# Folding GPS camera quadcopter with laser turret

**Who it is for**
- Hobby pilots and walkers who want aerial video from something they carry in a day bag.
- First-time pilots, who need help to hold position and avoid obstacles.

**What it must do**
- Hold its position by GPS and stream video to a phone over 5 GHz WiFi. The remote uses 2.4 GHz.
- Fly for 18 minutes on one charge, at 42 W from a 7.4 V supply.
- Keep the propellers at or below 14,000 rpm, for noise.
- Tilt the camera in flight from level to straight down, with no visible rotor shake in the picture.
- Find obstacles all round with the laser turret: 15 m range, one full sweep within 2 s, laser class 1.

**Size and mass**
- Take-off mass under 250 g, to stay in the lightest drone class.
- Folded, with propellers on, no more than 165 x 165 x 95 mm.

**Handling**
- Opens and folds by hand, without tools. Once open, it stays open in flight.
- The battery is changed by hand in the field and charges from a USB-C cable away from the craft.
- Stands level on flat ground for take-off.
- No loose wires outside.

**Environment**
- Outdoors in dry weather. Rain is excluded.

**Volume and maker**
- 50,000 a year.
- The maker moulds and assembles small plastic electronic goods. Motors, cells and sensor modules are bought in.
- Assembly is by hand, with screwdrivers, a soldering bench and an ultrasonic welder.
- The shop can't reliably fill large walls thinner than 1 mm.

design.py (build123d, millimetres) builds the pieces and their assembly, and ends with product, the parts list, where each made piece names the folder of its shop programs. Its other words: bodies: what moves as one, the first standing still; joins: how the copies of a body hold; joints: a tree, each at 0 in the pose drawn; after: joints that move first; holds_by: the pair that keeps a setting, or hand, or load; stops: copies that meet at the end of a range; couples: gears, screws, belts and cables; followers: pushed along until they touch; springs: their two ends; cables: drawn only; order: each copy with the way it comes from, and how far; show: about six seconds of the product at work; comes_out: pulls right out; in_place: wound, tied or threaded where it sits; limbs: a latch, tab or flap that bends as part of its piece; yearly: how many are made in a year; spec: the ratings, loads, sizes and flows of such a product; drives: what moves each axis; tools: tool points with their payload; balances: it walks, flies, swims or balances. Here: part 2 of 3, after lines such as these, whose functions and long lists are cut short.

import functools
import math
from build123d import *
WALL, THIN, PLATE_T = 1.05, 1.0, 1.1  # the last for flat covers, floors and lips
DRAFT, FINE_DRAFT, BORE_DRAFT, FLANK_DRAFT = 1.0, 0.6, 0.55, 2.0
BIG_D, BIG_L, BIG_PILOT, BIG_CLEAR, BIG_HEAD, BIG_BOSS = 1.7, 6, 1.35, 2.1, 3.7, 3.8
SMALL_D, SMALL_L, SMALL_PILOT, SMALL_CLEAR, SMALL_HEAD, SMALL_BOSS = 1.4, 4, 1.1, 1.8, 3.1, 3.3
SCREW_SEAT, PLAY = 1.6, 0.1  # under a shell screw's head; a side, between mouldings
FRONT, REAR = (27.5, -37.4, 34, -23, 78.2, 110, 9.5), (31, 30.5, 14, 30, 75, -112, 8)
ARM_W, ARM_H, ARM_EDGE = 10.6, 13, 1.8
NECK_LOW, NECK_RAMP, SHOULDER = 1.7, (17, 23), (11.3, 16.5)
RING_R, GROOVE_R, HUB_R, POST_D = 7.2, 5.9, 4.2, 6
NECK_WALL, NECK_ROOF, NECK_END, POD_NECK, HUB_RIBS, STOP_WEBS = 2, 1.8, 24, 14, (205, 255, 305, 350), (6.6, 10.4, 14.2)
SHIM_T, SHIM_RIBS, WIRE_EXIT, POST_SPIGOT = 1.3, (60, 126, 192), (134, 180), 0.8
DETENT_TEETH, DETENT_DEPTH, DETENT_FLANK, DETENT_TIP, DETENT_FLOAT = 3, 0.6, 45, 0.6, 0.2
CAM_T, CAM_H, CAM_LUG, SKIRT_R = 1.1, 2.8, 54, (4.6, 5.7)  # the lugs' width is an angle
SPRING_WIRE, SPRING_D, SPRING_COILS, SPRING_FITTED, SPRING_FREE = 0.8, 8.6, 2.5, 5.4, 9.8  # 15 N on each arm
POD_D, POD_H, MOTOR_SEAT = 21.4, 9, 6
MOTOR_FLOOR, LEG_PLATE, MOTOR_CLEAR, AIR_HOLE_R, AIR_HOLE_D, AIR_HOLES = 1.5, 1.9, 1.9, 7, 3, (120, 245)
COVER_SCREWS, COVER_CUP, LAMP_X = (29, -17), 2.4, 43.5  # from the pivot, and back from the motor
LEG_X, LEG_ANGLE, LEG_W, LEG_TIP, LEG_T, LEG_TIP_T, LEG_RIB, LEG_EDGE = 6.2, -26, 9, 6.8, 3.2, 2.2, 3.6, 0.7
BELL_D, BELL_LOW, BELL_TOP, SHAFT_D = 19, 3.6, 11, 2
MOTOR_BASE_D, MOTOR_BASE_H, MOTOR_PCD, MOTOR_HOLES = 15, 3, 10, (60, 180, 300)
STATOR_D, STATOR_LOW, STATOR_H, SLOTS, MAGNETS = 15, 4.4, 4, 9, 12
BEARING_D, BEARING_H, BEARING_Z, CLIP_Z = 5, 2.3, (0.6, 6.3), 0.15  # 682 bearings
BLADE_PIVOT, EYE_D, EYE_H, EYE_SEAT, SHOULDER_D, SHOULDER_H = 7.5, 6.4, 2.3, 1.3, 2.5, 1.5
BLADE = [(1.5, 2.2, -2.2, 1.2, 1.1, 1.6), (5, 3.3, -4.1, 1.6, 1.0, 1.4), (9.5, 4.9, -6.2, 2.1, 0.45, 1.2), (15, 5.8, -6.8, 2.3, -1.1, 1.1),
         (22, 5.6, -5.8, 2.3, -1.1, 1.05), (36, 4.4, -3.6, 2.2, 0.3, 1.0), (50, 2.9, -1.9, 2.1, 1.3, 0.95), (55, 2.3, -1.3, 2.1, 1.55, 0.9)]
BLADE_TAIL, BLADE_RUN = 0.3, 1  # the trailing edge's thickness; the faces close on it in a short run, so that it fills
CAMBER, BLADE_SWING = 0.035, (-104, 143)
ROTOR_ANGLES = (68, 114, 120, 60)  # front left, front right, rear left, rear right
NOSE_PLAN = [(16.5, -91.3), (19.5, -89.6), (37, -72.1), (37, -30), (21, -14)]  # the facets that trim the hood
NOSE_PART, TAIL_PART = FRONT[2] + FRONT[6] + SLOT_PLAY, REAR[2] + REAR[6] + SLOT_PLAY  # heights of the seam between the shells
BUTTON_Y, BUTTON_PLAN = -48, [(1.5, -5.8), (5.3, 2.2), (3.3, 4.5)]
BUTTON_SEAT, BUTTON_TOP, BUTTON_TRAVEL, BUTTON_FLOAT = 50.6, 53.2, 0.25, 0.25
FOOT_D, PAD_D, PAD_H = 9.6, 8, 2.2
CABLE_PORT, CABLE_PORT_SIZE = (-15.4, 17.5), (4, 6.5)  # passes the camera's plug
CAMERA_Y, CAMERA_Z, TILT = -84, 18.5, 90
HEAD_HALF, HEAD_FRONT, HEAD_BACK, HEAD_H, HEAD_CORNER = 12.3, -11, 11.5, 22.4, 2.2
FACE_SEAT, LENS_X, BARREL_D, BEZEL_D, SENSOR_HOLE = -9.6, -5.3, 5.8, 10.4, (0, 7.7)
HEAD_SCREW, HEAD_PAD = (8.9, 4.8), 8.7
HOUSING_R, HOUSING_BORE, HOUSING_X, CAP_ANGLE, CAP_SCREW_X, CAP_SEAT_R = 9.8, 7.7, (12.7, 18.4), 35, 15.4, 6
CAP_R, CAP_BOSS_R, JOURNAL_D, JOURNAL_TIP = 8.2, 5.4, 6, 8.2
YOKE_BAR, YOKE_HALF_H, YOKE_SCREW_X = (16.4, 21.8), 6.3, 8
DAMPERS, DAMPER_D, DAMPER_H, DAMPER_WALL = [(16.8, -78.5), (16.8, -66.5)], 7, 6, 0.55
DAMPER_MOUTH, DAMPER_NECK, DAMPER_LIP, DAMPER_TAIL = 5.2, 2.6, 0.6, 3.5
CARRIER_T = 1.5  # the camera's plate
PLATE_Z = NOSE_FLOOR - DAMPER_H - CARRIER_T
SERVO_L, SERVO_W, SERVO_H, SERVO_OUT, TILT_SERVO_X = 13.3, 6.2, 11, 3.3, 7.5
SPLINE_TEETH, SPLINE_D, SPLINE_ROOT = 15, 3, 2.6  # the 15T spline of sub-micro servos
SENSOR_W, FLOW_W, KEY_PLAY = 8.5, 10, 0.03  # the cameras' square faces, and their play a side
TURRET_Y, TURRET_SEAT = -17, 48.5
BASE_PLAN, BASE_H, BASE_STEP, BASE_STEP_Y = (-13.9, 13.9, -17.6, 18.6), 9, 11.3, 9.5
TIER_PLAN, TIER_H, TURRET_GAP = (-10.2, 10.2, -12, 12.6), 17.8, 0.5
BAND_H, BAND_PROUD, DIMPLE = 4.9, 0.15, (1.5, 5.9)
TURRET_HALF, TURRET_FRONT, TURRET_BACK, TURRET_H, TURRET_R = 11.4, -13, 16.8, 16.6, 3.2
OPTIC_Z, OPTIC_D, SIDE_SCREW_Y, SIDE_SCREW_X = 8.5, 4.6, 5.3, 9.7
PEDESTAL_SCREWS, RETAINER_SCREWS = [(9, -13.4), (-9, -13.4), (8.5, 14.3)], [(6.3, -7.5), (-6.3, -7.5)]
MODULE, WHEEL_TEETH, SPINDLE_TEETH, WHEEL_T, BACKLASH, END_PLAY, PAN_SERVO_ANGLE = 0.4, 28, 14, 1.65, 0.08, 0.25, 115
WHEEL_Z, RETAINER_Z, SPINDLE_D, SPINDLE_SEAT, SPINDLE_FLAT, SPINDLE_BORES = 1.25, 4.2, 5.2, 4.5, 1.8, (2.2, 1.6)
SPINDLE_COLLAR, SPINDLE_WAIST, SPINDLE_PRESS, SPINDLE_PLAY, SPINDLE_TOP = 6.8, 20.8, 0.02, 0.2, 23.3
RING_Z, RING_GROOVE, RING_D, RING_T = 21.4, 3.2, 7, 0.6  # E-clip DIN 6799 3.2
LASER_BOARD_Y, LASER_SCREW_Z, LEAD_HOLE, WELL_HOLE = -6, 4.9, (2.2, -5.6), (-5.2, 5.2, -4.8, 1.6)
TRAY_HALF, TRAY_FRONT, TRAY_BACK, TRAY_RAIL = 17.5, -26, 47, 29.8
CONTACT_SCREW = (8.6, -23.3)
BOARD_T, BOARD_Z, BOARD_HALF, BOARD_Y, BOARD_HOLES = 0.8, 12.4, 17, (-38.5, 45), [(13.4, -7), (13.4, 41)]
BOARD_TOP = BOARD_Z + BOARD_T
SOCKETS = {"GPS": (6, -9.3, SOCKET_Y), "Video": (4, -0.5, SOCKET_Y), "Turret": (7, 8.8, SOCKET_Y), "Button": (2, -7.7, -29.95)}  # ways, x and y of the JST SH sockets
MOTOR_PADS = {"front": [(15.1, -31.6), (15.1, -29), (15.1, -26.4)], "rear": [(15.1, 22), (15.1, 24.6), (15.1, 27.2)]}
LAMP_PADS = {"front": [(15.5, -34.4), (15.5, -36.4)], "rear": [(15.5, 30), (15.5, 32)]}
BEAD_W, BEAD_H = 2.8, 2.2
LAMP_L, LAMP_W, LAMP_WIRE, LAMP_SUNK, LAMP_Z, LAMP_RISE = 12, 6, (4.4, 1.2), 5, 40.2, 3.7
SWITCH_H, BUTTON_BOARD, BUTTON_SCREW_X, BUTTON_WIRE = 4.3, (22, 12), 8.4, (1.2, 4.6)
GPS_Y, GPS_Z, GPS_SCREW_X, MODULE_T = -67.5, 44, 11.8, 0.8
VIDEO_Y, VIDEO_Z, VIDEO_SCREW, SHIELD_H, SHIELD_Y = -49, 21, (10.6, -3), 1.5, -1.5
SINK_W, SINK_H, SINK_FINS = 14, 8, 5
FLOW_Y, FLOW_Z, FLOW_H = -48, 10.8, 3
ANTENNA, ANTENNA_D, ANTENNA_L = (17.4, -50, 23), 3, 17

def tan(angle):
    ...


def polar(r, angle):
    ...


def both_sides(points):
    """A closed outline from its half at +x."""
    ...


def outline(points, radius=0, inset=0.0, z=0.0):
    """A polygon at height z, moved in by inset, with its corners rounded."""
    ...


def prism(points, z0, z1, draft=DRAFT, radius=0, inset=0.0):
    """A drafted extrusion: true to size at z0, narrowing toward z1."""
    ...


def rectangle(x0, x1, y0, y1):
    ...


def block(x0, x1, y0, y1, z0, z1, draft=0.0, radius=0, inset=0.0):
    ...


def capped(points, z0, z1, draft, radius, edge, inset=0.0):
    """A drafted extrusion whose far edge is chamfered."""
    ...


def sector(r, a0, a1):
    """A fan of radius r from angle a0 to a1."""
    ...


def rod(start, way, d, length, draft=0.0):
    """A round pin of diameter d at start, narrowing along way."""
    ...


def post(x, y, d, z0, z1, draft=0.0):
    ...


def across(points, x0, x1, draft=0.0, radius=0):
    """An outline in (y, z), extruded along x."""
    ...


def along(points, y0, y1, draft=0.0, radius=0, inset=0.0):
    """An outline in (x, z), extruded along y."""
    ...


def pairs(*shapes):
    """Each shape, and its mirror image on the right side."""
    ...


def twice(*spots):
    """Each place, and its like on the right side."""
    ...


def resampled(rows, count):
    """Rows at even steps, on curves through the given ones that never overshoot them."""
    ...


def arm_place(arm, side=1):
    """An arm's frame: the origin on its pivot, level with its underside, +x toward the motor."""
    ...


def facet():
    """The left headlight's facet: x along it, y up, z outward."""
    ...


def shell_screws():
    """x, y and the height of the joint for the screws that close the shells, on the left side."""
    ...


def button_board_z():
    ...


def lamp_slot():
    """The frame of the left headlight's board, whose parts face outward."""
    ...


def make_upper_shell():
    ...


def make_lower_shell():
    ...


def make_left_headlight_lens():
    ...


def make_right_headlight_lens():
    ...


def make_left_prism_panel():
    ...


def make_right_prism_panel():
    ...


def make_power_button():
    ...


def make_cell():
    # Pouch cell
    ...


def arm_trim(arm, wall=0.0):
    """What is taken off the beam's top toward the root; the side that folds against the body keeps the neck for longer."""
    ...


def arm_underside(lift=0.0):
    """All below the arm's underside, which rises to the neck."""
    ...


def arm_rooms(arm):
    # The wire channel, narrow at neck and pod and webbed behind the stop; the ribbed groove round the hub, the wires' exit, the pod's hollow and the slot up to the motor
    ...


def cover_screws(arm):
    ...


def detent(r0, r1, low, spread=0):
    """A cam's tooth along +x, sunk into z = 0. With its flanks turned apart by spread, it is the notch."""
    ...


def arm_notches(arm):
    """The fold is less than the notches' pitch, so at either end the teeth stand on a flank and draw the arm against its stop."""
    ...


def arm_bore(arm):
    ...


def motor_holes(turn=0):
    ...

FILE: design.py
@functools.cache
def arm_body(arm):
    """An arm that folds toward its own +y."""
    length, neck = arm[4], arm[6]
    with BuildPart() as body:
        add(block(0, length - 5, -ARM_W / 2, ARM_W / 2, 0, ARM_H, FINE_DRAFT))
        fillet(body.faces().sort_by(Axis.Z)[-1].edges().filter_by(Axis.X), ARM_EDGE)
        add([arm_trim(arm), post(length, 0, BELL_D + 1, POD_H, 20, -DRAFT)], mode=Mode.SUBTRACT)
        add([post(0, 0, 2 * RING_R, NECK_LOW, neck, DRAFT), post(length, 0, POD_D, 0, POD_H, DRAFT)])
        add([arm_underside(), post(length, 0, POD_D - 2.7, MOTOR_SEAT, POD_H + 0.5, -DRAFT)], mode=Mode.SUBTRACT)
        for room in arm_rooms(arm):
            add(room, mode=Mode.SUBTRACT)
        # Bosses and ledges for the cover, the detent's notches, and the motor's holes and air holes
        add([*[post(x, 0, SMALL_BOSS, COVER_CUP, ARM_H - 0.5, -DRAFT) for x in cover_screws(arm)],
             *[block(length - 0.5, length + 0.5, *sorted((side * 8.2, side * 9.8)), PLATE_T, MOTOR_SEAT - 0.5, -DRAFT) for side in (1, -1)]])
        if arm is REAR:  # bosses stand in for the leg's plate, so that all motor screws are alike
            add([post(length + x, y, 3.8, MOTOR_SEAT - MOTOR_FLOOR - LEG_PLATE, MOTOR_SEAT - 0.5, -DRAFT) for x, y in motor_holes(LEG_ANGLE)])
        add([arm_bore(arm), *arm_notches(arm), post(length, 0, 5.6, 3, POD_H),
             *[post(x, 0, SMALL_PILOT + 0.06, COVER_CUP, COVER_CUP + SMALL_L, DRAFT) for x in cover_screws(arm)],
             *[post(length + x, y, MOTOR_CLEAR, 2, POD_H) for x, y in motor_holes(LEG_ANGLE)],
             *[Pos(length, 0) * post(*polar(AIR_HOLE_R, angle + LEG_ANGLE), AIR_HOLE_D, 3, MOTOR_SEAT + 0.5) for angle in AIR_HOLES]], mode=Mode.SUBTRACT)
    return body.part


def handed(shape, plane):
    with BuildPart() as other:
        add(shape.mirror(plane))
    return other.part


def make_front_left_arm():
    return arm_body(FRONT)


def make_front_right_arm():
    return handed(arm_body(FRONT), Plane.XZ)


def make_rear_left_arm():
    return handed(arm_body(REAR), Plane.XZ)


def make_rear_right_arm():
    return arm_body(REAR)


def cover_cups(arm):
    return [post(x, 0, SMALL_HEAD, COVER_CUP - 1, -1, -DRAFT) for x in cover_screws(arm)]


@functools.cache
def arm_cover(arm, leg):
    # Closes the arm from below
    length = arm[4]
    with BuildPart() as cover:
        with BuildSketch():
            for start, end, wall in ((GROOVE_R + 0.2, length, NECK_WALL), (NECK_END + 2 * PLAY, length - POD_NECK - 2 * PLAY, THIN)):
                with Locations((start, 0)):
                    Rectangle(end - start, ARM_W - 2 * (wall + PLAY), align=(Align.MIN, Align.CENTER))
            with Locations((length, 0)):
                Circle(POD_D / 2 - THIN - PLAY)
        extrude(amount=4)
        add(arm_underside(PLATE_T), mode=Mode.INTERSECT)
        add(arm_underside(), mode=Mode.SUBTRACT)
        add([post(x, 0, SMALL_HEAD + 2, THIN / 2, COVER_CUP, DRAFT) for x in cover_screws(arm)])
        add(cover_cups(arm), mode=Mode.SUBTRACT)
        with BuildSketch():
            with Locations(*[(x, 0) for x in cover_screws(arm)]):
                Circle(SMALL_CLEAR / 2)
            with Locations((LAMP_X, 0)):
                SlotOverall(8 + 2 * PLAY, 3.4 + 2 * PLAY)
            with Locations(*[(length - 7 + 3 * k, 0) for k in range(2 if leg else 5)]):
                SlotOverall(7, 1.8, rotation=90)
            for start, width in ((LEG_X - LEG_T / 2 - 0.2, LEG_W + 0.4), (-1, LEG_RIB + 0.4)) if leg else ():
                with Locations(Location((length, 0), LEG_ANGLE)), Locations((start, 0)):
                    Rectangle(POD_D / 2, width, align=(Align.MIN, Align.CENTER))
        extrude(amount=4, mode=Mode.SUBTRACT)
    return cover.part


def make_front_left_cover():
    return arm_cover(FRONT, True)


def make_front_right_cover():
    return handed(arm_cover(FRONT, True), Plane.XZ)


def make_rear_cover():
    return arm_cover(REAR, False)


def make_leg():
    """The origin is on the motor's axis, level with the arm's underside. The motor's screws clamp the leg's plate."""
    top = MOTOR_SEAT - MOTOR_FLOOR
    low = top - LEG_PLATE
    section = lambda thick, width, z: outline(rectangle(LEG_X - thick / 2, LEG_X + thick / 2, -width / 2, width / 2), z=z)
    with BuildPart() as leg:
        add(Solid.make_loft([section(LEG_TIP_T, LEG_TIP, -FRONT[2]), section(LEG_T, LEG_W, low)], ruled=True))
        fillet(leg.faces().sort_by(Axis.Z)[0].edges().filter_by(Axis.X), 1.8)
        fillet([e for face in leg.faces().sort_by(SortBy.AREA)[-2:] for e in face.edges() if e.center().Z < low - 0.1], LEG_EDGE)
        # Plate and rib
        half = [(LEG_X + LEG_T / 2, LEG_W / 2), (4.2, 6.4), (0.8, 6.4), (-7, 1.9)]
        add(prism([*half, *[(x, -y) for x, y in half[::-1]]], low, top, 0, [0, 1.5, 1.5, 1.5, 1.5, 1.5, 1.5, 0]))
        add(along([(LEG_X, 0), (1.5, 0), (-3, low), (LEG_X, low)], -LEG_RIB / 2, LEG_RIB / 2))
        add([post(x, y, MOTOR_CLEAR, 0, top) for x, y in motor_holes()], mode=Mode.SUBTRACT)
    return leg.part


def make_arm_lens():
    # Window under the arm, with two rails for its lamp board
    with BuildPart() as lens:
        with BuildSketch():
            SlotOverall(8, 3.4)
        extrude(amount=PLATE_T)
        add(block(-LAMP_L / 2 + 0.5, LAMP_L / 2 - 0.5, -LAMP_W / 2 - 0.3, LAMP_W / 2 + 0.3, PLATE_T, 2 * PLATE_T, 0, 0.8))
        add([block(-4.5, 4.5, *sorted((side * (LAMP_W / 2 + 0.3 - PLATE_T), side * (LAMP_W / 2 + 0.3))), 2 * PLATE_T, LAMP_RISE) for side in (1, -1)])
    return lens.part


def make_hinge_shim():
    # The thrust washer on which the spring holds the arm flat
    with BuildPart() as shim:
        with BuildSketch():
            Circle(RING_R - 0.1)
            Circle(POST_D / 2 + PLAY, mode=Mode.SUBTRACT)
        extrude(amount=SHIM_T)
    return shim.part


def make_hinge_cam():
    # Slides on the post, keyed in the upper shell by three lugs, with a tooth under each; the origin is on the arm's neck
    seat = DETENT_FLOAT + CAM_T
    with BuildPart() as cam:
        with PolarLocations(0, DETENT_TEETH):
            add(capped(sector(9, -CAM_LUG / 2, CAM_LUG / 2), DETENT_FLOAT, DETENT_FLOAT + CAM_H, 0, 0, 0.6) & post(0, 0, 2 * GROOVE_R, 0, 5))
            add(detent(HUB_R + 0.1, GROOVE_R - 0.2, -DETENT_DEPTH))
        add(post(0, 0, 2 * SKIRT_R[0] - 0.4, DETENT_FLOAT, seat))
        add([post(0, 0, SPRING_D + 0.3, seat, 5), post(0, 0, POST_D, -1, 5)], mode=Mode.SUBTRACT)
    return cam.part


def make_hinge_spring():
    with BuildPart() as spring:
        with BuildSketch():
            Circle(SPRING_D / 2)
            Circle(SPRING_D / 2 - SPRING_WIRE, mode=Mode.SUBTRACT)
        extrude(amount=SPRING_FITTED)
    return spring.part


# ================================================================ Rotors

def make_motor_base():
    with BuildPart() as base:
        Cylinder(MOTOR_BASE_D / 2, MOTOR_BASE_H, align=(Align.CENTER, Align.CENTER, Align.MIN))
        Cylinder(3.2, BEARING_Z[1] + BEARING_H, align=(Align.CENTER, Align.CENTER, Align.MIN))
        add([post(0, 0, 4.2, 0, 10), post(0, 0, BEARING_D, -1, BEARING_Z[0] + BEARING_H), post(0, 0, BEARING_D, BEARING_Z[1], 10),
             *[post(x, y, 1.6, 0, MOTOR_BASE_H) for x, y in motor_holes()]], mode=Mode.SUBTRACT)
    return base.part


def make_motor_stator():
    with BuildPart() as stator:
        with BuildSketch(Plane.XY.offset(STATOR_LOW)):
            Circle(STATOR_D / 2)
            Circle(STATOR_D / 2 - 0.6, mode=Mode.SUBTRACT)
            with PolarLocations(STATOR_D / 2, SLOTS, 180 / SLOTS):
                Rectangle(2, 1.1, mode=Mode.SUBTRACT)
            with PolarLocations(5.5, SLOTS):
                Rectangle(3.2, 1.3)
            Circle(4.2)
            Circle(3.2, mode=Mode.SUBTRACT)
        extrude(amount=STATOR_H)
    return stator.part


def make_motor_windings():
    with BuildPart() as windings:
        coil = across(rectangle(-1.45, 1.45, STATOR_LOW - 0.8, STATOR_LOW + STATOR_H + 0.8), 4.3, 6.7, 0, 1) - block(4, 7, -0.65, 0.65, STATOR_LOW, STATOR_LOW + STATOR_H)
        with PolarLocations(0, SLOTS):
            add(coil)
        add(post(0, 0, 10, STATOR_LOW - 1, STATOR_LOW - 0.3) - post(0, 0, 8.8, 0, 10))  # the star point
    return windings.part


def make_motor_bell():
    rim, web = BELL_D / 2, BELL_TOP - 1.3
    with BuildPart() as bell:
        add(post(0, 0, BELL_D, BELL_LOW, BELL_TOP) - post(0, 0, BELL_D - 2, 0, 12))
        chamfer(bell.edges().filter_by(GeomType.CIRCLE).group_by(Axis.Z)[-1].sort_by(SortBy.RADIUS)[-1], 0.4)
        with BuildSketch(Plane.XY.offset(web)):
            Rectangle(BELL_D - 1.4, 2.4)
            Rectangle(1.7, BELL_D - 1.4)
            Circle(2.3)
        extrude(amount=BELL_TOP - web)
        add([*pairs(post(BLADE_PIVOT, 0, 3.1, web - 0.35, BELL_TOP)), post(0, 0, 2.9, BEARING_Z[1] + BEARING_H + 0.05, web), post(0, 0, SHAFT_D - 0.02, -0.6, web)])
        add([*pairs(post(BLADE_PIVOT, 0, 1.6, web - 1, BELL_TOP)), post(0, 0, 3, CLIP_Z - 0.03, CLIP_Z + 0.42) - post(0, 0, 1.5, -1, 2),
             post(0, 0, SHAFT_D, BELL_TOP - 0.2, BELL_TOP)], mode=Mode.SUBTRACT)
    return bell.part


def make_motor_magnets():
    # Twelve poles
    with BuildPart() as magnets:
        with BuildSketch(Plane.XY.offset(STATOR_LOW - 0.2)):
            Circle(BELL_D / 2 - 1)
            Circle(STATOR_D / 2 + 0.2, mode=Mode.SUBTRACT)
            with PolarLocations(STATOR_D / 2 + 0.4, MAGNETS):
                Rectangle(0.8, 0.7, mode=Mode.SUBTRACT)
        extrude(amount=STATOR_H + 0.4)
    return magnets.part


def make_motor_bearing():
    # 682 ball bearing
    with BuildPart() as bearing:
        add(post(0, 0, BEARING_D, 0, BEARING_H) - post(0, 0, SHAFT_D, -1, 3))
        add([post(0, 0, 4.2, z, z + 0.2) - post(0, 0, 2.9, -1, 3) for z in (0, BEARING_H - 0.2)], mode=Mode.SUBTRACT)
    return bearing.part


def make_motor_clip():
    # Retains the shaft
    with BuildPart() as clip:
        with BuildSketch():
            Circle(2)
            Circle(0.75, mode=Mode.SUBTRACT)
            Polygon((0, -0.55), (2.2, -0.9), (2.2, 0.9), (0, 0.55), align=None, mode=Mode.SUBTRACT)
        extrude(amount=0.4)
    return clip.part


def aerofoil(row, way):
    """The control points of a section's upper face (way 1), lower face (-1) or camber line (0), from its round nose to its tail."""
    x, lead, trail, high, low, thick = row
    chord = lead - trail
    camber = lambda s: high + (low - high) * s / chord + 5 * CAMBER * s * (1 - s / chord)
    offsets = [(0, 0), (0 if way else 0.3, thick * 0.72), (chord * 0.4, thick * 0.4), (chord - BLADE_RUN, thick * 0.68), (chord, BLADE_TAIL / 2)]
    return [Vector(x, lead - s, camber(s) + way * t) for s, t in offsets]


def blade_rows():
    return resampled(BLADE, 15)


@functools.cache
def make_blade_ccw():
    """Turns anticlockwise, seen from above."""
    def section(row):
        top, bottom = aerofoil(row, 1), aerofoil(row, -1)
        return Wire([Edge.make_bezier(*top), Edge.make_line(top[-1], bottom[-1]), Edge.make_bezier(*bottom[::-1])])
    with BuildPart() as blade:
        add(Solid.make_loft([section(row) for row in blade_rows()]))
        add(block(-5, BLADE[-1][0] - 0.02, BLADE[-1][2] - 0.35, BLADE[-1][1] + 0.25, -5, 5, 0, 1.2).fuse(block(-5, BLADE[-1][0] - 1.1, -10, 10, -5, 5)), mode=Mode.INTERSECT)
        add(post(0, 0, EYE_D, 0, EYE_H))
        add([post(0, 0, SHOULDER_D + 2 * PLAY, -1, 3), post(0, 0, 4.3, EYE_SEAT, 3)], mode=Mode.SUBTRACT)
    return blade.part


def make_blade_cw():
    return handed(make_blade_ccw(), Plane.XZ)


def cross_recess(top, width, depth):
    return [Rot(0, 0, turn) * along([(-width / 2, top + 0.05), (width / 2, top + 0.05), (width / 6, top - depth), (-width / 6, top - depth)], -width / 9, width / 9) for turn in (0, 90)]


def make_blade_screw():
    """A shoulder screw M1.6; the origin is on the shoulder's seat."""
    with BuildPart() as screw:
        add([post(0, 0, 1.6, -1.6, 0), post(0, 0, SHOULDER_D, 0, SHOULDER_H), post(0, 0, 4, SHOULDER_H, EYE_H)])
        add(cross_recess(EYE_H, 2.2, 0.9), mode=Mode.SUBTRACT)
    return screw.part


def pan_screw(d, length, head_d, head_h, point):
    with BuildPart() as screw:
        with BuildSketch(Plane.XZ):
            Polygon((0, -length), (d / 2 - point * 0.5, -length), (d / 2, point - length), (d / 2, 0), (head_d / 2, 0), (head_d / 2, head_h * 0.55), (head_d / 3, head_h), (0, head_h), align=None)
        revolve(axis=Axis.Z)
        add(cross_recess(head_h, head_d * 0.55, head_h * 0.7), mode=Mode.SUBTRACT)
    return screw.part


def make_shell_screw():
    return pan_screw(BIG_D, BIG_L, 3.2, 1.4, 1.35)


def make_small_screw():
    return pan_screw(SMALL_D, SMALL_L, 2.7, 1.15, 1.1)


def make_motor_screw():
    # With a patch of thread lock
    return pan_screw(1.6, 6, 3.2, 1.3, 0.2)


def make_belly_pad():
    # Landing foot
    with BuildPart() as pad:
        Cylinder(PAD_D / 2, PAD_H, align=(Align.CENTER, Align.CENTER, Align.MAX))
        fillet(pad.edges().sort_by(Axis.Z)[0], 0.8)
    return pad.part


# ================================================================ Camera; the origin is on the tilt axis

def head_outline():
    return both_sides([(HEAD_HALF - HEAD_CORNER, -HEAD_H / 2), (HEAD_HALF, HEAD_CORNER - HEAD_H / 2), (HEAD_HALF, HEAD_H / 2)])


def head_room():
    return along(head_outline(), HEAD_BACK - PLATE_T, FACE_SEAT + THIN, FINE_DRAFT, 1.4, THIN)


def head_holes(reach=3):
    """The left journal's bore, and the left screw's counterbore and hole."""
    return (rod((HEAD_HALF - 1.8, 0, 0), (1, 0, 0), JOURNAL_D + PLAY, reach),
            post(*HEAD_SCREW, SMALL_HEAD, HEAD_PAD + 1, HEAD_PAD + 1 + reach).fuse(post(*HEAD_SCREW, SMALL_CLEAR, HEAD_PAD - 0.5, HEAD_H / 2)))


def make_camera_shell():
    with BuildPart() as shell:
        add(along(head_outline(), HEAD_BACK - PLATE_T, HEAD_FRONT, FINE_DRAFT, 1.4))
        chamfer(shell.faces().sort_by(Axis.Y)[0].edges(), 0.3)
        pads = pairs(along(rectangle(HEAD_SCREW[0] - 2.5, 15, HEAD_PAD, 15), HEAD_SCREW[1] + 2.6, -12, -FINE_DRAFT))  # under the screws
        add([head_room().cut(*pads), along(head_outline(), HEAD_FRONT - 0.1, FACE_SEAT, 0, 1.4, THIN + 0.25)], mode=Mode.SUBTRACT)
        # Two ribs hold the camera module level
        add([along(rectangle(LENS_X - SENSOR_W / 2, LENS_X + SENSOR_W / 2, *sorted((way * (SENSOR_W / 2 + KEY_PLAY), way * (SENSOR_W / 2 + THIN)))), FACE_SEAT + THIN, FACE_SEAT + THIN + 2.5) for way in (1, -1)])
        add([*pairs(*head_holes()), rod((LENS_X, HEAD_FRONT, 0), (0, 1, 0), BARREL_D + 2 * PLAY, 4)], mode=Mode.SUBTRACT)
        add(along(rectangle(0.5, 8.5, -7.5, 5), HEAD_FRONT, FACE_SEAT + THIN, 0, 1.5), mode=Mode.SUBTRACT)  # saves mass behind the face
    return shell.part


def make_camera_back():
    # With the servo's cradle and two lugs for the screws
    inner, half = HEAD_BACK - PLATE_T, SERVO_W / 2 + PLAY
    with BuildPart() as back:
        add(along(head_outline(), inner, HEAD_BACK, 0, 1.4))
        add(along(head_outline(), inner, inner - 1, 0, 1.4, THIN + PLAY) - along(head_outline(), inner + 1, inner - 2, 0, 1.4, THIN + PLAY + PLATE_T))
        add(pairs(along(rectangle(HEAD_SCREW[0] - 1.75, HEAD_SCREW[0] + 1.75, HEAD_PAD - 3.6, HEAD_PAD + 0.05), inner, HEAD_SCREW[1] - 2, FINE_DRAFT)))
        add([along(rectangle(TILT_SERVO_X - SERVO_H + 1, TILT_SERVO_X - 1, *sorted((way * half, way * (half + 1.15)))), inner, inner - 7, FINE_DRAFT) for way in (1, -1)])
        add(along(rectangle(TILT_SERVO_X - SERVO_H + 1, TILT_SERVO_X - 1, -half, half), inner, SERVO_L - SERVO_W / 2))
        add(pairs(post(*HEAD_SCREW, SMALL_PILOT, HEAD_PAD - 4, HEAD_PAD + 1)), mode=Mode.SUBTRACT)
    return back.part


def make_camera_face():
    """Lies flat: y up, z forward."""
    with BuildPart() as face:
        add(prism(head_outline(), 0, THIN, 0, 1.4, THIN + 0.25 + PLAY))
        add(prism(head_outline(), THIN, THIN + 0.25, 0, 1.4, THIN + 0.25 + PLAY) & block(-15, 15, 5.7, 15, 0, 2))
        with BuildSketch(Plane.XY.offset(THIN)), Locations((LENS_X, 0)):
            Circle(BEZEL_D / 2)
        extrude(amount=0.5, taper=20)
        add([post(LENS_X, 0, BARREL_D + 2 * PLAY, -1, 2), post(LENS_X, 0, 7.4, THIN, 2, -30), post(*SENSOR_HOLE, 2.6, -1, 2)], mode=Mode.SUBTRACT)
    return face.part


def make_camera_module():
    with BuildPart() as module:
        seat = FACE_SEAT + THIN
        add([along(rectangle(LENS_X - SENSOR_W / 2, LENS_X + SENSOR_W / 2, -SENSOR_W / 2, SENSOR_W / 2), seat, seat + 3.8, 0, 0.5), rod((LENS_X, seat, 0), (0, -1, 0), BARREL_D, 2),
             along(rectangle(LENS_X - 4.5, LENS_X + 4.5, -5.5, 4.5), seat + 3.8, seat + 3.8 + MODULE_T)])
        add(rod((LENS_X, seat - 2.2, 0), (0, 1, 0), 4.4, 0.8, 50), mode=Mode.SUBTRACT)
    return module.part


def make_camera_window():
    with BuildPart() as window:
        Cylinder(3.6, 0.4, align=(Align.CENTER, Align.CENTER, Align.MIN))
    return window.part


def make_servo_case():
    # The output's axis is z, the case hangs below z = 0
    with BuildPart() as case:
        add(block(-SERVO_W / 2, SERVO_L - SERVO_W / 2, -SERVO_W / 2, SERVO_W / 2, -SERVO_H, 0, 0, 0.6))
        add(post(0, 0, 3.5, -2, 1), mode=Mode.SUBTRACT)
    return case.part


def spline(z0, z1, play=0.0):
    """A servo's serrated output, with so much play on its diameters."""
    return prism([polar(((SPLINE_D, SPLINE_D, SPLINE_ROOT, SPLINE_ROOT)[k] + play) / 2, (tooth + share) * 360 / SPLINE_TEETH)
                  for tooth in range(SPLINE_TEETH) for k, share in enumerate((-0.1, 0.1, 0.4, 0.6))], z0, z1, 0)


def make_servo_output():
    with BuildPart() as output:
        Cylinder(1.72, 1.95, align=(Align.CENTER, Align.CENTER, Align.MAX))
        add([spline(0, SERVO_OUT - 0.3), post(0, 0, SPLINE_ROOT, SERVO_OUT - 0.3, SERVO_OUT, 30)])
    return output.part


def cap_way():
    """The direction of the screws that lock the side caps."""
    return Vector(0, -polar(1, CAP_ANGLE)[0], polar(1, CAP_ANGLE)[1])


def yoke_plan(inset=0.0):
    inner, outer = HOUSING_X[0], HOUSING_X[1] - 0.3
    return [(inner, 6 - inset), (outer, 6 - inset), (outer, YOKE_BAR[1]), (-outer, YOKE_BAR[1]), (-outer, 6 - inset), (-inner, 6 - inset), (-inner, YOKE_BAR[0]), (inner, YOKE_BAR[0])]


def yoke_channel():
    # Open below, for the leads
    return prism(yoke_plan(THIN), -12, YOKE_HALF_H - THIN, FINE_DRAFT, [0, 0, 2, 2, 0, 0, 0, 0], THIN - 0.05)


def housing_bore():
    return rod((HOUSING_X[0] - 0.2, 0, 0), (1, 0, 0), 2 * HOUSING_BORE - 0.12, 7, -FINE_DRAFT)


def cap_screw_hole():
    at = Vector(CAP_SCREW_X, 0, 0)
    return rod(at + cap_way() * CAP_SEAT_R, cap_way(), SMALL_HEAD, 5).fuse(rod(at + cap_way() * 4.5, cap_way(), SMALL_CLEAR, 3))


def yoke_port():
    return along(rectangle(CABLE_PORT[0] - 1.3, CABLE_PORT[0] + 1.3, -12, CABLE_PORT[1] - CAMERA_Z + 2.2), YOKE_BAR[1] - 2, YOKE_BAR[1] + 1)


def yoke_gap():
    return [block(-HOUSING_X[0], HOUSING_X[0], -15, 15, 0, way * 12, -FINE_DRAFT) for way in (1, -1)]


def yoke_moulding():
    inner, outer = HOUSING_X
    with BuildPart() as yoke:
        add(pairs(rod((inner - 0.2, 0, 0), (1, 0, 0), 2 * HOUSING_R, outer - inner + 0.2)))
        chamfer([e for e in yoke.edges().filter_by(GeomType.CIRCLE) if abs(e.center().X) > outer - 0.1], 0.5)
        add(yoke_gap(), mode=Mode.SUBTRACT)
        add([prism(yoke_plan(), 0, way * YOKE_HALF_H, FINE_DRAFT, [0, 0, 2, 2, 0, 0, 0, 0]) for way in (1, -1)])
        boss = Rot(-CAP_ANGLE, 0, 0) * across(rectangle(-9, -4.9, -2.4, 2.4), inner - 0.4, outer, FINE_DRAFT)
        add(pairs(housing_bore() - boss), mode=Mode.SUBTRACT)
        add(yoke_channel(), mode=Mode.SUBTRACT)
        add([yoke_port(), *pairs(post(YOKE_SCREW_X, sum(YOKE_BAR) / 2, SMALL_CLEAR, 0, 10), post(CAP_SCREW_X, 11.5, 2.4, 0, 10))], mode=Mode.SUBTRACT)
    return yoke.part


def make_camera_yoke():
    with BuildPart() as yoke:
        add(yoke_moulding())
        add(pairs(cap_screw_hole()), mode=Mode.SUBTRACT)
    return yoke.part


def cap_pilot(reach=4.5):
    return rod((1, 0, CAP_SCREW_X - HOUSING_X[1]), (1, 0, 0), SMALL_PILOT, reach)


def make_side_cap():
    """z points outward from the housing's face. The journal is slit for the leads, and its bore is serrated for the servo's 15T spline."""
    tip, thrust = JOURNAL_TIP - HOUSING_X[1], HEAD_HALF + 0.1 - HOUSING_X[1]
    with BuildPart() as cap:
        with BuildSketch(Plane.XZ):
            Polygon((0, 0), (CAP_R, 0), (CAP_R, 0.7), (CAP_R - 0.4, THIN), (CAP_BOSS_R, THIN), (CAP_BOSS_R, 1.9), (CAP_BOSS_R - 0.4, 2.3), (0, 2.3), align=None)
        revolve(axis=Axis.Z)
        # Spigot, journal, thrust collar and screw lug
        add(post(0, 0, 2 * (HOUSING_BORE - PLAY) - 0.02, 0, -1).cut(post(0, 0, 2 * HOUSING_BORE - 2.3, 1, -2), block(0, 10, -2.5, 2.5, -2, 1), block(-10, 0, -5.5, 5.5, -2, 1)))
        add([post(0, 0, JOURNAL_D, 0, tip, FINE_DRAFT), post(0, 0, 7.6, 0, thrust, FINE_DRAFT), block(2, 4.85, -1.7, 1.7, 0, thrust + 0.5, FINE_DRAFT)])
        add([Rot(0, 0, 180 + CAP_ANGLE) * spline(tip, tip + 2.9, 0.03), post(0, 0, SPLINE_ROOT - 0.1, tip, 0, FINE_DRAFT)], mode=Mode.SUBTRACT)
        add([block(-5, 0, -0.85, 0.85, tip, 0, FINE_DRAFT), cap_pilot()], mode=Mode.SUBTRACT)
    return cap.part


def make_camera_plate():
    # Hangs on the dampers and carries the yoke on two legs; the tilting head passes between its arms
    low, bar, rim = PLATE_Z - CAMERA_Z, sum(YOKE_BAR) / 2, DAMPER_MOUTH / 2 + 1.1
    (x, front), (_, back) = [(x, y - CAMERA_Y) for x, y in DAMPERS]
    with BuildPart() as plate:
        add(prism(both_sides([(x - rim, 12.2), (x - rim, front - rim), (x + rim, front - rim), (x + rim, back + rim)]), low, low + CARRIER_T, 0, [0.5, 3, 3, 3, 3, 3, 3, 0.5]))
        add([*pairs(post(YOKE_SCREW_X, bar, SMALL_BOSS, YOKE_HALF_H, low, -DRAFT)), block(-YOKE_SCREW_X, YOKE_SCREW_X, bar - PLATE_T / 2, bar + PLATE_T / 2, YOKE_HALF_H, low, -FINE_DRAFT)])
        add(pairs(post(YOKE_SCREW_X, bar, SMALL_PILOT, 0, YOKE_HALF_H + SMALL_L), *[post(x, y, DAMPER_MOUTH, low - 1, low + 2) for y in (front, back)]), mode=Mode.SUBTRACT)
    return plate.part


def damper_ball(wall=0.0):
    ball = post(0, 0, DAMPER_D - 2 * wall, 0.4 + wall, DAMPER_H - 0.8 - wall)
    return ball.fillet(2.2 - wall, ball.edges().filter_by(GeomType.CIRCLE))


def damper_hollow(low=-3):
    return damper_ball(DAMPER_WALL).fuse(post(0, 0, DAMPER_MOUTH - 2 * DAMPER_WALL, low, DAMPER_H / 2))


def make_damper():
    # A hollow ball of 30 Shore A; on four the camera bounces at 50 Hz and sways at 35, and the rotors turn at 160 and more.
    # Its open end is pinched into the plate, on whose top the origin lies, and its tail draws the barb through the nose's floor
    mouth, neck, lip, low, top = DAMPER_MOUTH / 2, DAMPER_NECK / 2, DAMPER_LIP, -CARRIER_T, DAMPER_H + WALL
    with BuildPart() as damper:
        with BuildSketch(Plane.XZ):
            Polygon((0, low - 0.8), (mouth + lip - 0.3, low - 0.8), (mouth + lip, low - 0.5), (mouth + lip, low), (mouth, low), (mouth, 0), (mouth + lip, 0), (mouth + lip, 0.55), (mouth, 0.55),
                    (mouth, 2), (neck, DAMPER_H - 2), (neck, DAMPER_H - 0.55), (neck + lip, DAMPER_H - 0.55), (neck + lip, DAMPER_H), (neck, DAMPER_H), (neck, top), (neck + lip, top), (neck + lip, top + 0.4),
                    (0.7, top + 1.6), (0.6, top + 1.6 + DAMPER_TAIL), (0, top + 1.6 + DAMPER_TAIL), align=None)
        revolve(axis=Axis.Z)
        add(damper_ball())
        add(damper_hollow(), mode=Mode.SUBTRACT)
    return damper.part


# ================================================================ Turret; the origin is on the pan axis

def pan_servo_at():
    return polar(MODULE * (WHEEL_TEETH + SPINDLE_TEETH) / 2, PAN_SERVO_ANGLE)


def spindle_bore(z):
    """A bearing for the drafted spindle, from that height up."""
    return round(SPINDLE_D - 2 * (z - RETAINER_Z + END_PLAY) * tan(BORE_DRAFT) + SPINDLE_PLAY, 2)


def pedestal_tiers(wall=0.0):
    x0, x1, _, y1 = BASE_PLAN
    edge = 0.9 - wall * 0.55
    return [capped(rectangle(*BASE_PLAN), 0, BASE_H - wall, 2, 2, edge, wall), capped(rectangle(x0 + 0.3, x1 - 0.3, BASE_STEP_Y, y1 - 0.3), 5, BASE_STEP - wall, 2, 1.7, edge, wall),
            capped(rectangle(*TIER_PLAN), 6, TIER_H - wall, DRAFT, 1.6, edge, wall)]

def make_pedestal():
    x, y = pan_servo_at()
    servo_top = RETAINER_Z + THIN + SERVO_H
    with BuildPart() as pedestal:
        add([*pedestal_tiers(), post(0, 0, 8, TIER_H - 1, TIER_H + TURRET_GAP - 0.05), block(*TIER_PLAN, BASE_H - 0.5, BASE_H + 1.2, DRAFT, 1.6, -0.25),
             block(*BASE_PLAN, 0, BAND_H, DRAFT, 2, -BAND_PROUD)])
        add(pedestal_tiers(WALL), mode=Mode.SUBTRACT)
        # Screw bosses and a pad that bears on the servo
        add([*[post(*spot, BIG_BOSS, 0, (BASE_STEP if spot[1] > 0 else BASE_H) - 0.6, -DRAFT) for spot in PEDESTAL_SCREWS],
             *[post(*spot, SMALL_BOSS, RETAINER_Z + THIN, TIER_H - 0.6, -FINE_DRAFT) for spot in RETAINER_SCREWS], block(-4, 4, y - 1, y + 1, servo_top, TIER_H - 0.6)])
        add([post(0, 0, spindle_bore(TIER_H - WALL), TIER_H - 2, TIER_H + 1), *[post(*spot, BIG_PILOT + 0.05, 0, BASE_H - 2, BORE_DRAFT) for spot in PEDESTAL_SCREWS],
             *[post(*spot, SMALL_PILOT, 0, RETAINER_Z + THIN + SMALL_L) for spot in RETAINER_SCREWS],
             *pairs(rod((TIER_PLAN[1] - 0.28, 6, 12.6), (1, 0, 0), 3.4, 1, -45), rod((DIMPLE[0], BASE_PLAN[2] + 0.4, DIMPLE[1]), FORE, 0.8, 1, -45))], mode=Mode.SUBTRACT)
    return pedestal.part


def make_servo_retainer():
    # Holds the pan servo up and is the spindle's lower bearing
    x, y = pan_servo_at()
    seat = (x - SERVO_W / 2, x + SERVO_L - SERVO_W / 2, y - SERVO_W / 2, y + SERVO_W / 2)
    with BuildPart() as retainer:
        add(prism(both_sides([(8.8, -10.6), (8.8, 12.1)]), 0, THIN, 0, 1.5))
        add(block(*seat, THIN, THIN + 2, 0, 0.6, -PLATE_T - PLAY) - block(*seat, THIN, THIN + 3, 0, 0.6, -PLAY))
        with BuildSketch():
            Circle(spindle_bore(RETAINER_Z) / 2)
            with Locations((x, y)):
                Circle(2.6)
            with Locations(LEAD_HOLE):
                Circle(1.2)
            with Locations(*RETAINER_SCREWS):
                Circle(SMALL_CLEAR / 2)
        extrude(amount=THIN, mode=Mode.SUBTRACT)
    return retainer.part


def gear(teeth, z0, z1, phase):
    """An involute spur gear, 20 degrees, thinned by half the backlash; a tooth points to the angle phase."""
    pitch = MODULE * teeth / 2
    base, root, tip = pitch * math.cos(math.radians(20)), pitch - 1.25 * MODULE, pitch + MODULE
    involute = lambda r: math.tan(a := math.acos(min(1, base / r))) - a
    half = lambda r: math.degrees((math.pi * MODULE - BACKLASH) / 4 / pitch + involute(pitch) - involute(r))
    edges = []
    for k in range(teeth):
        at = lambda r, way, turn=0: Vector(*polar(r, phase + (k + turn) * 360 / teeth + way * half(r)), z0)
        for way in (-1, 1):
            edges += [Edge.make_line(at(root, way), at(base, way)), Edge.make_three_point_arc(at(base, way), at((base + tip) / 2, way), at(tip, way))]
        edges += [Edge.make_line(at(tip, -1), at(tip, 1)), Edge.make_line(at(root, 1), at(root, -1, 1))]
    return Solid.extrude(Face(Wire(edges)), (0, 0, z1 - z0))


def make_pan_wheel():
    # Pressed onto the servo's 15T spline, and kept there by a pip on the deck
    with BuildPart() as wheel:
        add([gear(WHEEL_TEETH, 0, WHEEL_T, PAN_SERVO_ANGLE + 180), post(0, 0, 4.8, WHEEL_T, 3.6)])
        add([spline(RETAINER_Z + THIN - SERVO_OUT - WHEEL_Z, 4, -0.02), post(0, 0, 1.6, -1, 1)], mode=Mode.SUBTRACT)
    return wheel.part


def spindle_seat(z0, z1, play):
    return post(0, 0, SPINDLE_SEAT + play, z0, z1) - block(-3, 3, SPINDLE_FLAT + play / 2, 3, z0 - 1, z1 + 1)


def make_pan_spindle():
    # Pinion and hollow shaft in one; the head is pressed onto its flat and kept by an E-clip
    collar, thrust, shoulder = WHEEL_Z + WHEEL_T + END_PLAY, RETAINER_Z - END_PLAY, TIER_H + TURRET_GAP + 0.12
    with BuildPart() as spindle:
        add([gear(SPINDLE_TEETH, WHEEL_Z, collar, PAN_SERVO_ANGLE + 180 / SPINDLE_TEETH), post(0, 0, SPINDLE_COLLAR, collar, thrust),
             post(0, 0, SPINDLE_D, thrust, shoulder, BORE_DRAFT)])
        add(spindle_seat(shoulder, SPINDLE_TOP, 0) & post(0, 0, SPINDLE_SEAT - 0.6, SPINDLE_TOP, shoulder, -45))
        add(post(0, 0, RING_D, RING_Z, RING_Z + RING_T + 0.05) - post(0, 0, RING_GROOVE, RING_Z - 1, SPINDLE_TOP), mode=Mode.SUBTRACT)
        add([post(0, 0, d, z, SPINDLE_WAIST, BORE_DRAFT) for d, z in zip(SPINDLE_BORES, (1, SPINDLE_TOP))], mode=Mode.SUBTRACT)
    return spindle.part


def make_spindle_clip():
    # E-clip DIN 6799 3.2, open toward +y
    with BuildPart() as clip:
        with BuildSketch():
            Circle(RING_D / 2)
            Circle(RING_GROOVE / 2, mode=Mode.SUBTRACT)
            Polygon(*both_sides([(1.35, 0), (1.35, 1), (2, 4)]), align=None, mode=Mode.SUBTRACT)
        extrude(amount=RING_T)
    return clip.part


def turret_outline():
    return rectangle(-TURRET_HALF, TURRET_HALF, 0, TURRET_H)


def turret_room():
    return along(turret_outline(), TURRET_FRONT + WALL, TURRET_BACK - WALL, FINE_DRAFT, TURRET_R, THIN)


def side_screw_hole(reach=3):
    at = (SIDE_SCREW_X, SIDE_SCREW_Y, OPTIC_Z)
    return rod(at, (1, 0, 0), 4.3, reach, -DRAFT).fuse(rod(at, (-1, 0, 0), SMALL_CLEAR, 1.5))


def make_turret_hood():
    front = TURRET_FRONT + WALL
    with BuildPart() as shell:
        add(Plane.XZ * capped(turret_outline(), -front, -TURRET_BACK, FINE_DRAFT, TURRET_R, 0.7))
        # Pads for the side screws and the spindle run back to the end wall
        pads = [*pairs(along(rectangle(SIDE_SCREW_X - 1.05, 15, OPTIC_Z - 3.2, OPTIC_Z + 3.2), SIDE_SCREW_Y - 3.2, 20, -FINE_DRAFT)), along(rectangle(-4, 4, -3, 3), -4, 20, -FINE_DRAFT)]
        add(turret_room().cut(*pads), mode=Mode.SUBTRACT)
        add([*pairs(side_screw_hole()), spindle_seat(-1, 4, -SPINDLE_PRESS)], mode=Mode.SUBTRACT)
    return shell.part


def face_pilot(reach=5):
    return rod((4.5, SIDE_SCREW_Y, OPTIC_Z), (1, 0, 0), SMALL_PILOT, reach)


def make_turret_face():
    back, screws = TURRET_FRONT + WALL, [OPTIC_Z + way * LASER_SCREW_Z for way in (1, -1)]
    with BuildPart() as face:
        add(Plane.XZ * capped(turret_outline(), -back, -TURRET_FRONT, 0, TURRET_R, 0.7))
        # Lip, arms for the side screws and bosses for the laser
        add(along(turret_outline(), back, back + 1.2, 0, TURRET_R, THIN + PLAY) - along(turret_outline(), back - 1, back + 2, 0, TURRET_R, THIN + PLAY + PLATE_T))
        add([*pairs(along(rectangle(5.2, SIDE_SCREW_X - 0.95, OPTIC_Z - 1.85, OPTIC_Z + 1.85), back, SIDE_SCREW_Y + 2.2, FINE_DRAFT)),
             *[rod((0, LASER_BOARD_Y, z), (0, -1, 0), SMALL_BOSS - 0.2, LASER_BOARD_Y - back, -FINE_DRAFT) for z in screws]])
        add([rod((0, TURRET_FRONT - 1, OPTIC_Z), (0, 1, 0), OPTIC_D, 3), *pairs(face_pilot()), *[rod((0, LASER_BOARD_Y, z), (0, -1, 0), SMALL_PILOT, SMALL_L) for z in screws]], mode=Mode.SUBTRACT)
    return face.part


def make_laser_module():
    with BuildPart() as module:
        add([along(rectangle(-4.8, 4.8, OPTIC_Z - 6.3, OPTIC_Z + 6.3), LASER_BOARD_Y, LASER_BOARD_Y + MODULE_T, 0, 1),
             along(rectangle(-4.6, 4.6, OPTIC_Z - 3.1, OPTIC_Z + 3.1), LASER_BOARD_Y, -10.6, 0, 0.6), rod((0, -10.6, OPTIC_Z), (0, -1, 0), OPTIC_D - 0.3, 1.5)])
        add([rod((0, -12.2, OPTIC_Z), (0, 1, 0), 2.6, 0.7, 40), *[rod((0, LASER_BOARD_Y, OPTIC_Z + way * LASER_SCREW_Z), (0, 1, 0), SMALL_CLEAR, 1) for way in (1, -1)]], mode=Mode.SUBTRACT)
    return module.part


# ================================================================ Boards and modules

def bare_board(x0, x1, y0, y1, radius, holes, thick=BOARD_T):
    with BuildPart() as board:
        with BuildSketch():
            with Locations(((x0 + x1) / 2, (y0 + y1) / 2)):
                RectangleRounded(x1 - x0, y1 - y0, radius)
            for d, spots in holes:
                with Locations(*spots):
                    Circle(d / 2, mode=Mode.SUBTRACT)
        extrude(amount=thick)
    return board.part


def phase_pads(end, side):
    """The pads of a motor driver's phases A, B and C."""
    return [(side * x, y) for x, y in MOTOR_PADS[end]][::side]


def make_flight_board():
    return bare_board(-BOARD_HALF, BOARD_HALF, *BOARD_Y, 2, [(BIG_CLEAR, twice(*BOARD_HOLES))])


def make_lamp_board():
    return bare_board(-LAMP_L / 2, LAMP_L / 2, -LAMP_W / 2, LAMP_W / 2, 0.5, [])


def make_button_board():
    w, h = BUTTON_BOARD
    return bare_board(-w / 2, w / 2, -h / 2, h / 2, 1, [(SMALL_CLEAR, twice((BUTTON_SCREW_X, 0)))])


def make_switch_body():
    with BuildPart() as body:
        add([block(-3, 3, -3, 3, 0, 3.5), *pairs(*[block(2.7, 4.5, y - 0.35, y + 0.35, 0, 0.3) for y in (2.25, -2.25)])])
        add(post(0, 0, 3.7, 2.2, 4), mode=Mode.SUBTRACT)
    return body.part


def make_switch_plunger():
    with BuildPart() as plunger:
        add(post(0, 0, 3.5, 2.2 + BUTTON_TRAVEL, SWITCH_H))
    return plunger.part


def make_gps_module():
    """The board's top is z = 0: patch antenna above, shielded receiver and compass below."""
    with BuildPart() as module:
        add(Pos(0, 0, -MODULE_T) * bare_board(-14, 14, -10, 10, 1.5, [(SMALL_CLEAR, twice((GPS_SCREW_X, 0)))], MODULE_T))
        add([block(-9, 9, -9, 9, 0, 2, 0, 2), block(-6.5, 6.5, -6.5, 6.5, 2, 2.1), post(0, 1, 2, 2, 2.5, 30),
             block(-6, 6, -7, 4, -MODULE_T, -3), block(7, 10, -8, -5, -MODULE_T, -1.7), block(-4, 4, 5.5, 9.8, -MODULE_T, -3.6)])
    return module.part


def make_video_module():
    # Streams to the pilot's phone. All its sockets are on top, beside the shield; the card slot below stays empty
    with BuildPart() as module:
        add(bare_board(-13, 13, -9, 9, 1, [(SMALL_CLEAR, twice(VIDEO_SCREW))], MODULE_T))
        add([block(-SINK_W / 2, SINK_W / 2, SHIELD_Y - SINK_W / 2, SHIELD_Y + SINK_W / 2, MODULE_T, MODULE_T + SHIELD_H), block(-3, 3, 6.2, 8.8, MODULE_T, 3),
             *pairs(block(8.4, 11.4, -0.4, 5.2, MODULE_T, 3), post(10.8, 7.2, 2, MODULE_T, 2.2)), block(-6, 6, -3, 8.5, 0, -1.6)])
    return module.part


def make_heat_sink():
    # Stuck on the video module's shield, with its fins along the air's way
    with BuildPart() as sink:
        Box(SINK_W, SINK_W, 1, align=(Align.CENTER, Align.CENTER, Align.MIN))
        with GridLocations((SINK_W - 0.8) / (SINK_FINS - 1), 0, SINK_FINS, 1):
            Box(0.8, SINK_W, SINK_H, align=(Align.CENTER, Align.CENTER, Align.MIN))
    return sink.part


def make_flow_camera():
    with BuildPart() as camera:
        add([block(-4, 4, -4, 4, 0, FLOW_H, 0, 0.5), block(-FLOW_W / 2, FLOW_W / 2, -FLOW_W / 2, FLOW_W / 2 + 1, FLOW_H, FLOW_H + MODULE_T), post(0, 0, 5.1, 0, -2)])
    return camera.part


def make_antenna():
    with BuildPart() as antenna:
        add([rod((0, -ANTENNA_L / 2, 0), (0, 1, 0), ANTENNA_D, ANTENNA_L - 4), rod((0, -ANTENNA_L / 2, 0), (0, 1, 0), 1.4, ANTENNA_L)])
    return antenna.part


def make_wire_relief():
    """A bead of silicone round an arm's five wires, where they leave their pads; drawn at the rear left pads."""
    wires = [(spot, d) for pads, d in ((MOTOR_PADS, 0.8), (LAMP_PADS, 0.5)) for spot in pads["rear"]]
    (x0, y0), (x1, y1) = wires[0][0], wires[-1][0]
    with BuildPart() as bead:
        add(block((x0 + x1 - BEAD_W) / 2, (x0 + x1 + BEAD_W) / 2, y0 - 1.3, y1 + 1.1, 0, BEAD_H, 0, 1.2))
        add([post(*spot, d + 0.1, 0, BEAD_H) for spot, d in wires], mode=Mode.SUBTRACT)
    return bead.part


def make_socket(ways):
    """JST SH, top entry."""
    with BuildPart() as socket:
        add(block(-ways / 2 - 1, ways / 2 + 1, -1.45, 1.45, 0, 4.25))
        add([block(-ways / 2 - 0.4, ways / 2 + 0.4, -0.95, 0.85, 1.2, 5), *pairs(block(ways / 2, ways / 2 + 0.7, 0.25, 0.85, 1.2, 5))], mode=Mode.SUBTRACT)
    return socket.part


def make_plug(ways):
    """JST SH; its friction lock grips the socket."""
    with BuildPart() as plug:
        add([block(-ways / 2 - 0.41, ways / 2 + 0.41, -0.96, 0.86, 1.2, 4.3), *pairs(block(ways / 2, ways / 2 + 0.66, 0.29, 0.83, 1.2, 4.3)), block(-ways / 2 - 1, ways / 2 + 1, -1.4, 1.4, 4.3, 6.2)])
    return plug.part


# ================================================================ Places

UP, DOWN, FORE, AFT, LEFT, RIGHT = (0, 0, 1), (0, 0, -1), (0, -1, 0), (0, 1, 0), (1, 0, 0), (-1, 0, 0)
CORNERS = ["front left", "front right", "rear left", "rear right"]
ARMS = [(FRONT, 1), (FRONT, -1), (REAR, 1), (REAR, -1)]
ARM_AT = [arm_place(arm, side) for arm, side in ARMS]
FOLD_WAY = [side * int(math.copysign(1, arm[5])) for arm, side in ARMS]
SPIN = [1, -1, -1, 1]  # anticlockwise from above is 1
MOTOR_AT = [at * Location((arm[4], 0, MOTOR_SEAT), (0, 0, way * LEG_ANGLE)) for at, (arm, _), way in zip(ARM_AT, ARMS, FOLD_WAY)]
ROTOR_AT = [Location(at.position, (0, 0, angle)) for at, angle in zip(MOTOR_AT, ROTOR_ANGLES)]
BLADE_AT = [at * Rot(0, 0, turn) * Pos(BLADE_PIVOT, 0, BELL_TOP) for at in ROTOR_AT for turn in (0, 180)]
CAMERA_AT, TURRET_AT = Pos(0, CAMERA_Y, CAMERA_Z), Pos(0, TURRET_Y, TURRET_SEAT)
HEAD_AT = TURRET_AT * Pos(0, 0, TIER_H + TURRET_GAP)
FACE_AT = CAMERA_AT * Plane((0, FACE_SEAT, 0), x_dir=LEFT, z_dir=FORE).location
TILT_SERVO_AT = CAMERA_AT * Plane((TILT_SERVO_X, 0, 0), x_dir=AFT, z_dir=LEFT).location
PAN_SERVO_AT = TURRET_AT * Plane((*pan_servo_at(), RETAINER_Z + THIN), x_dir=LEFT, z_dir=DOWN).location
RIGHT_FACET = Plane((-NOSE_PLAN[1][0], NOSE_PLAN[1][1], NOSE_PART), x_dir=(1, -1, 0), z_dir=(-1, -1, 0)).location
CAM_AT = [Location((side * arm[0], arm[1], arm[2] + arm[6]), (0, 0, 90 - 90 * side)) for arm, side in ARMS]
LAMP_AT = [*[at * Pos(LAMP_X, 0, LAMP_RISE + BOARD_T) * Rot(180, 0, 0) for at in ARM_AT],
           lamp_slot(), RIGHT_FACET * Pos(-9.5, LAMP_Z + LAMP_W / 2 - NOSE_PART, -LAMP_SUNK - BOARD_T)]
SOCKET_AT = {name: Pos(x, y, BOARD_TOP) for name, (_, x, y) in SOCKETS.items()}
BEAD_SHIFT = MOTOR_PADS["front"][0][1] + MOTOR_PADS["rear"][-1][1]
BEAD_AT = [Location((0, y, BOARD_TOP + z), turn) for y, z, turn in ((BEAD_SHIFT, BEAD_H, (180, 0, 0)), (BEAD_SHIFT, 0, (0, 0, 180)), (0, 0, (0, 0, 0)), (0, BEAD_H, (0, 180, 0)))]


def driven(at, way):
    """A screw whose head bears at that point, driven along way."""
    return Plane(Vector(at), z_dir=-Vector(way)).location


SHELL_SCREWS = [*[driven((x, y, z - SCREW_SEAT), UP) for x, y, z in twice(*shell_screws())],  # 1 to 6
                *[driven((x, y, BOARD_TOP + 1), DOWN) for x, y in twice(*BOARD_HOLES)],  # 7 to 10
                *[TURRET_AT * driven((x, y, -WALL), UP) for x, y in PEDESTAL_SCREWS]]  # 11 to 13
SMALL_SCREWS = {
    **{corner: [at * driven((x, 0, COVER_CUP - 1), UP) for x in cover_screws(arm)] for corner, at, (arm, _) in zip(CORNERS, ARM_AT, ARMS)},
    "camera": [CAMERA_AT * driven((x, y, HEAD_PAD + 1), DOWN) for x, y in twice(HEAD_SCREW)],
    "caps": [CAMERA_AT * driven(Vector(side * CAP_SCREW_X, 0, 0) + cap_way() * CAP_SEAT_R, -cap_way()) for side in (1, -1)],
    "yoke": [CAMERA_AT * driven((x, sum(YOKE_BAR) / 2, YOKE_HALF_H - THIN), UP) for x in (YOKE_SCREW_X, -YOKE_SCREW_X)],
    "retainer": [TURRET_AT * driven((x, y, RETAINER_Z), UP) for x, y in RETAINER_SCREWS],
    "laser": [HEAD_AT * driven((0, LASER_BOARD_Y + MODULE_T, OPTIC_Z + way * LASER_SCREW_Z), FORE) for way in (1, -1)],
    "turret": [HEAD_AT * driven((side * SIDE_SCREW_X, SIDE_SCREW_Y, OPTIC_Z), (-side, 0, 0)) for side in (1, -1)],
    "gps": [driven((x, GPS_Y, GPS_Z - MODULE_T), UP) for x in (GPS_SCREW_X, -GPS_SCREW_X)],
    "button": [driven((x, BUTTON_Y, button_board_z() - BOARD_T), UP) for x in (BUTTON_SCREW_X, -BUTTON_SCREW_X)],
    "video": [driven((x, VIDEO_Y + y, VIDEO_Z + MODULE_T), DOWN) for x, y in twice(VIDEO_SCREW)],
    "contacts": [driven((x, y, TRAY_RAIL + 1), DOWN) for x, y in twice(CONTACT_SCREW)]}

if __name__ == "__main__":
    motor_base, motor_stator, motor_windings, motor_bell = make_motor_base(), make_motor_stator(), make_motor_windings(), make_motor_bell()
    motor_magnets, motor_bearing, motor_clip, motor_screw = make_motor_magnets(), make_motor_bearing(), make_motor_clip(), make_motor_screw()
    blade_ccw, blade_cw, blade_screw, shell_screw, small_screw = make_blade_ccw(), make_blade_cw(), make_blade_screw(), make_shell_screw(), make_small_screw()
    rear_cover, leg, arm_lens, lamp_board, hinge_shim = make_rear_cover(), make_leg(), make_arm_lens(), make_lamp_board(), make_hinge_shim()
    hinge_cam, hinge_spring, wire_relief = make_hinge_cam(), make_hinge_spring(), make_wire_relief()
    side_cap, damper, servo_case, servo_output, cell, belly_pad, antenna = make_side_cap(), make_damper(), make_servo_case(), make_servo_output(), make_cell(), make_belly_pad(), make_antenna()
    assembly = Compound(children=[
        Location() * make_lower_shell(),  # Lower shell-1
        Location() * make_upper_shell(),  # Upper shell-1
        Location() * make_left_headlight_lens(),  # Left headlight lens-1
        Location() * make_right_headlight_lens(),  # Right headlight lens-1
        facet().location * make_left_prism_panel(),  # Left prism panel-1
        RIGHT_FACET * make_right_prism_panel(),  # Right prism panel-1
        Pos(0, BUTTON_Y, BUTTON_SEAT) * make_power_button(),  # Power button-1
        Pos(0, BUTTON_Y, button_board_z() - BOARD_T) * make_button_board(),  # Button board-1
        Pos(0, BUTTON_Y, button_board_z()) * make_switch_body(),  # Power switch-1
        Pos(0, BUTTON_Y, button_board_z()) * make_switch_plunger(),  # Switch plunger-1
        Pos(0, GPS_Y, GPS_Z) * make_gps_module(),  # GPS module-1
        Pos(0, VIDEO_Y, VIDEO_Z) * make_video_module(),  # Video module-1
        Pos(0, VIDEO_Y + SHIELD_Y, VIDEO_Z + MODULE_T + SHIELD_H) * make_heat_sink(),  # Heat sink-1
        Pos(0, FLOW_Y, FLOW_Z) * make_flow_camera(),  # Flow camera-1
        *[Pos(*at) * antenna for at in twice(ANTENNA)],  # Antenna
        Pos(0, 0, BOARD_Z) * make_flight_board(),  # Flight board-1
        SOCKET_AT["GPS"] * make_socket(SOCKETS["GPS"][0]),  # GPS socket-1
        SOCKET_AT["GPS"] * make_plug(SOCKETS["GPS"][0]),  # GPS plug-1
        SOCKET_AT["Video"] * make_socket(SOCKETS["Video"][0]),  # Video socket-1
        SOCKET_AT["Video"] * make_plug(SOCKETS["Video"][0]),  # Video plug-1
        SOCKET_AT["Turret"] * make_socket(SOCKETS["Turret"][0]),  # Turret socket-1
        SOCKET_AT["Turret"] * make_plug(SOCKETS["Turret"][0]),  # Turret plug-1
        SOCKET_AT["Button"] * make_socket(SOCKETS["Button"][0]),  # Button socket-1
        SOCKET_AT["Button"] * make_plug(SOCKETS["Button"][0]),  # Button plug-1
        *[at * wire_relief for at in BEAD_AT],  # Wire relief
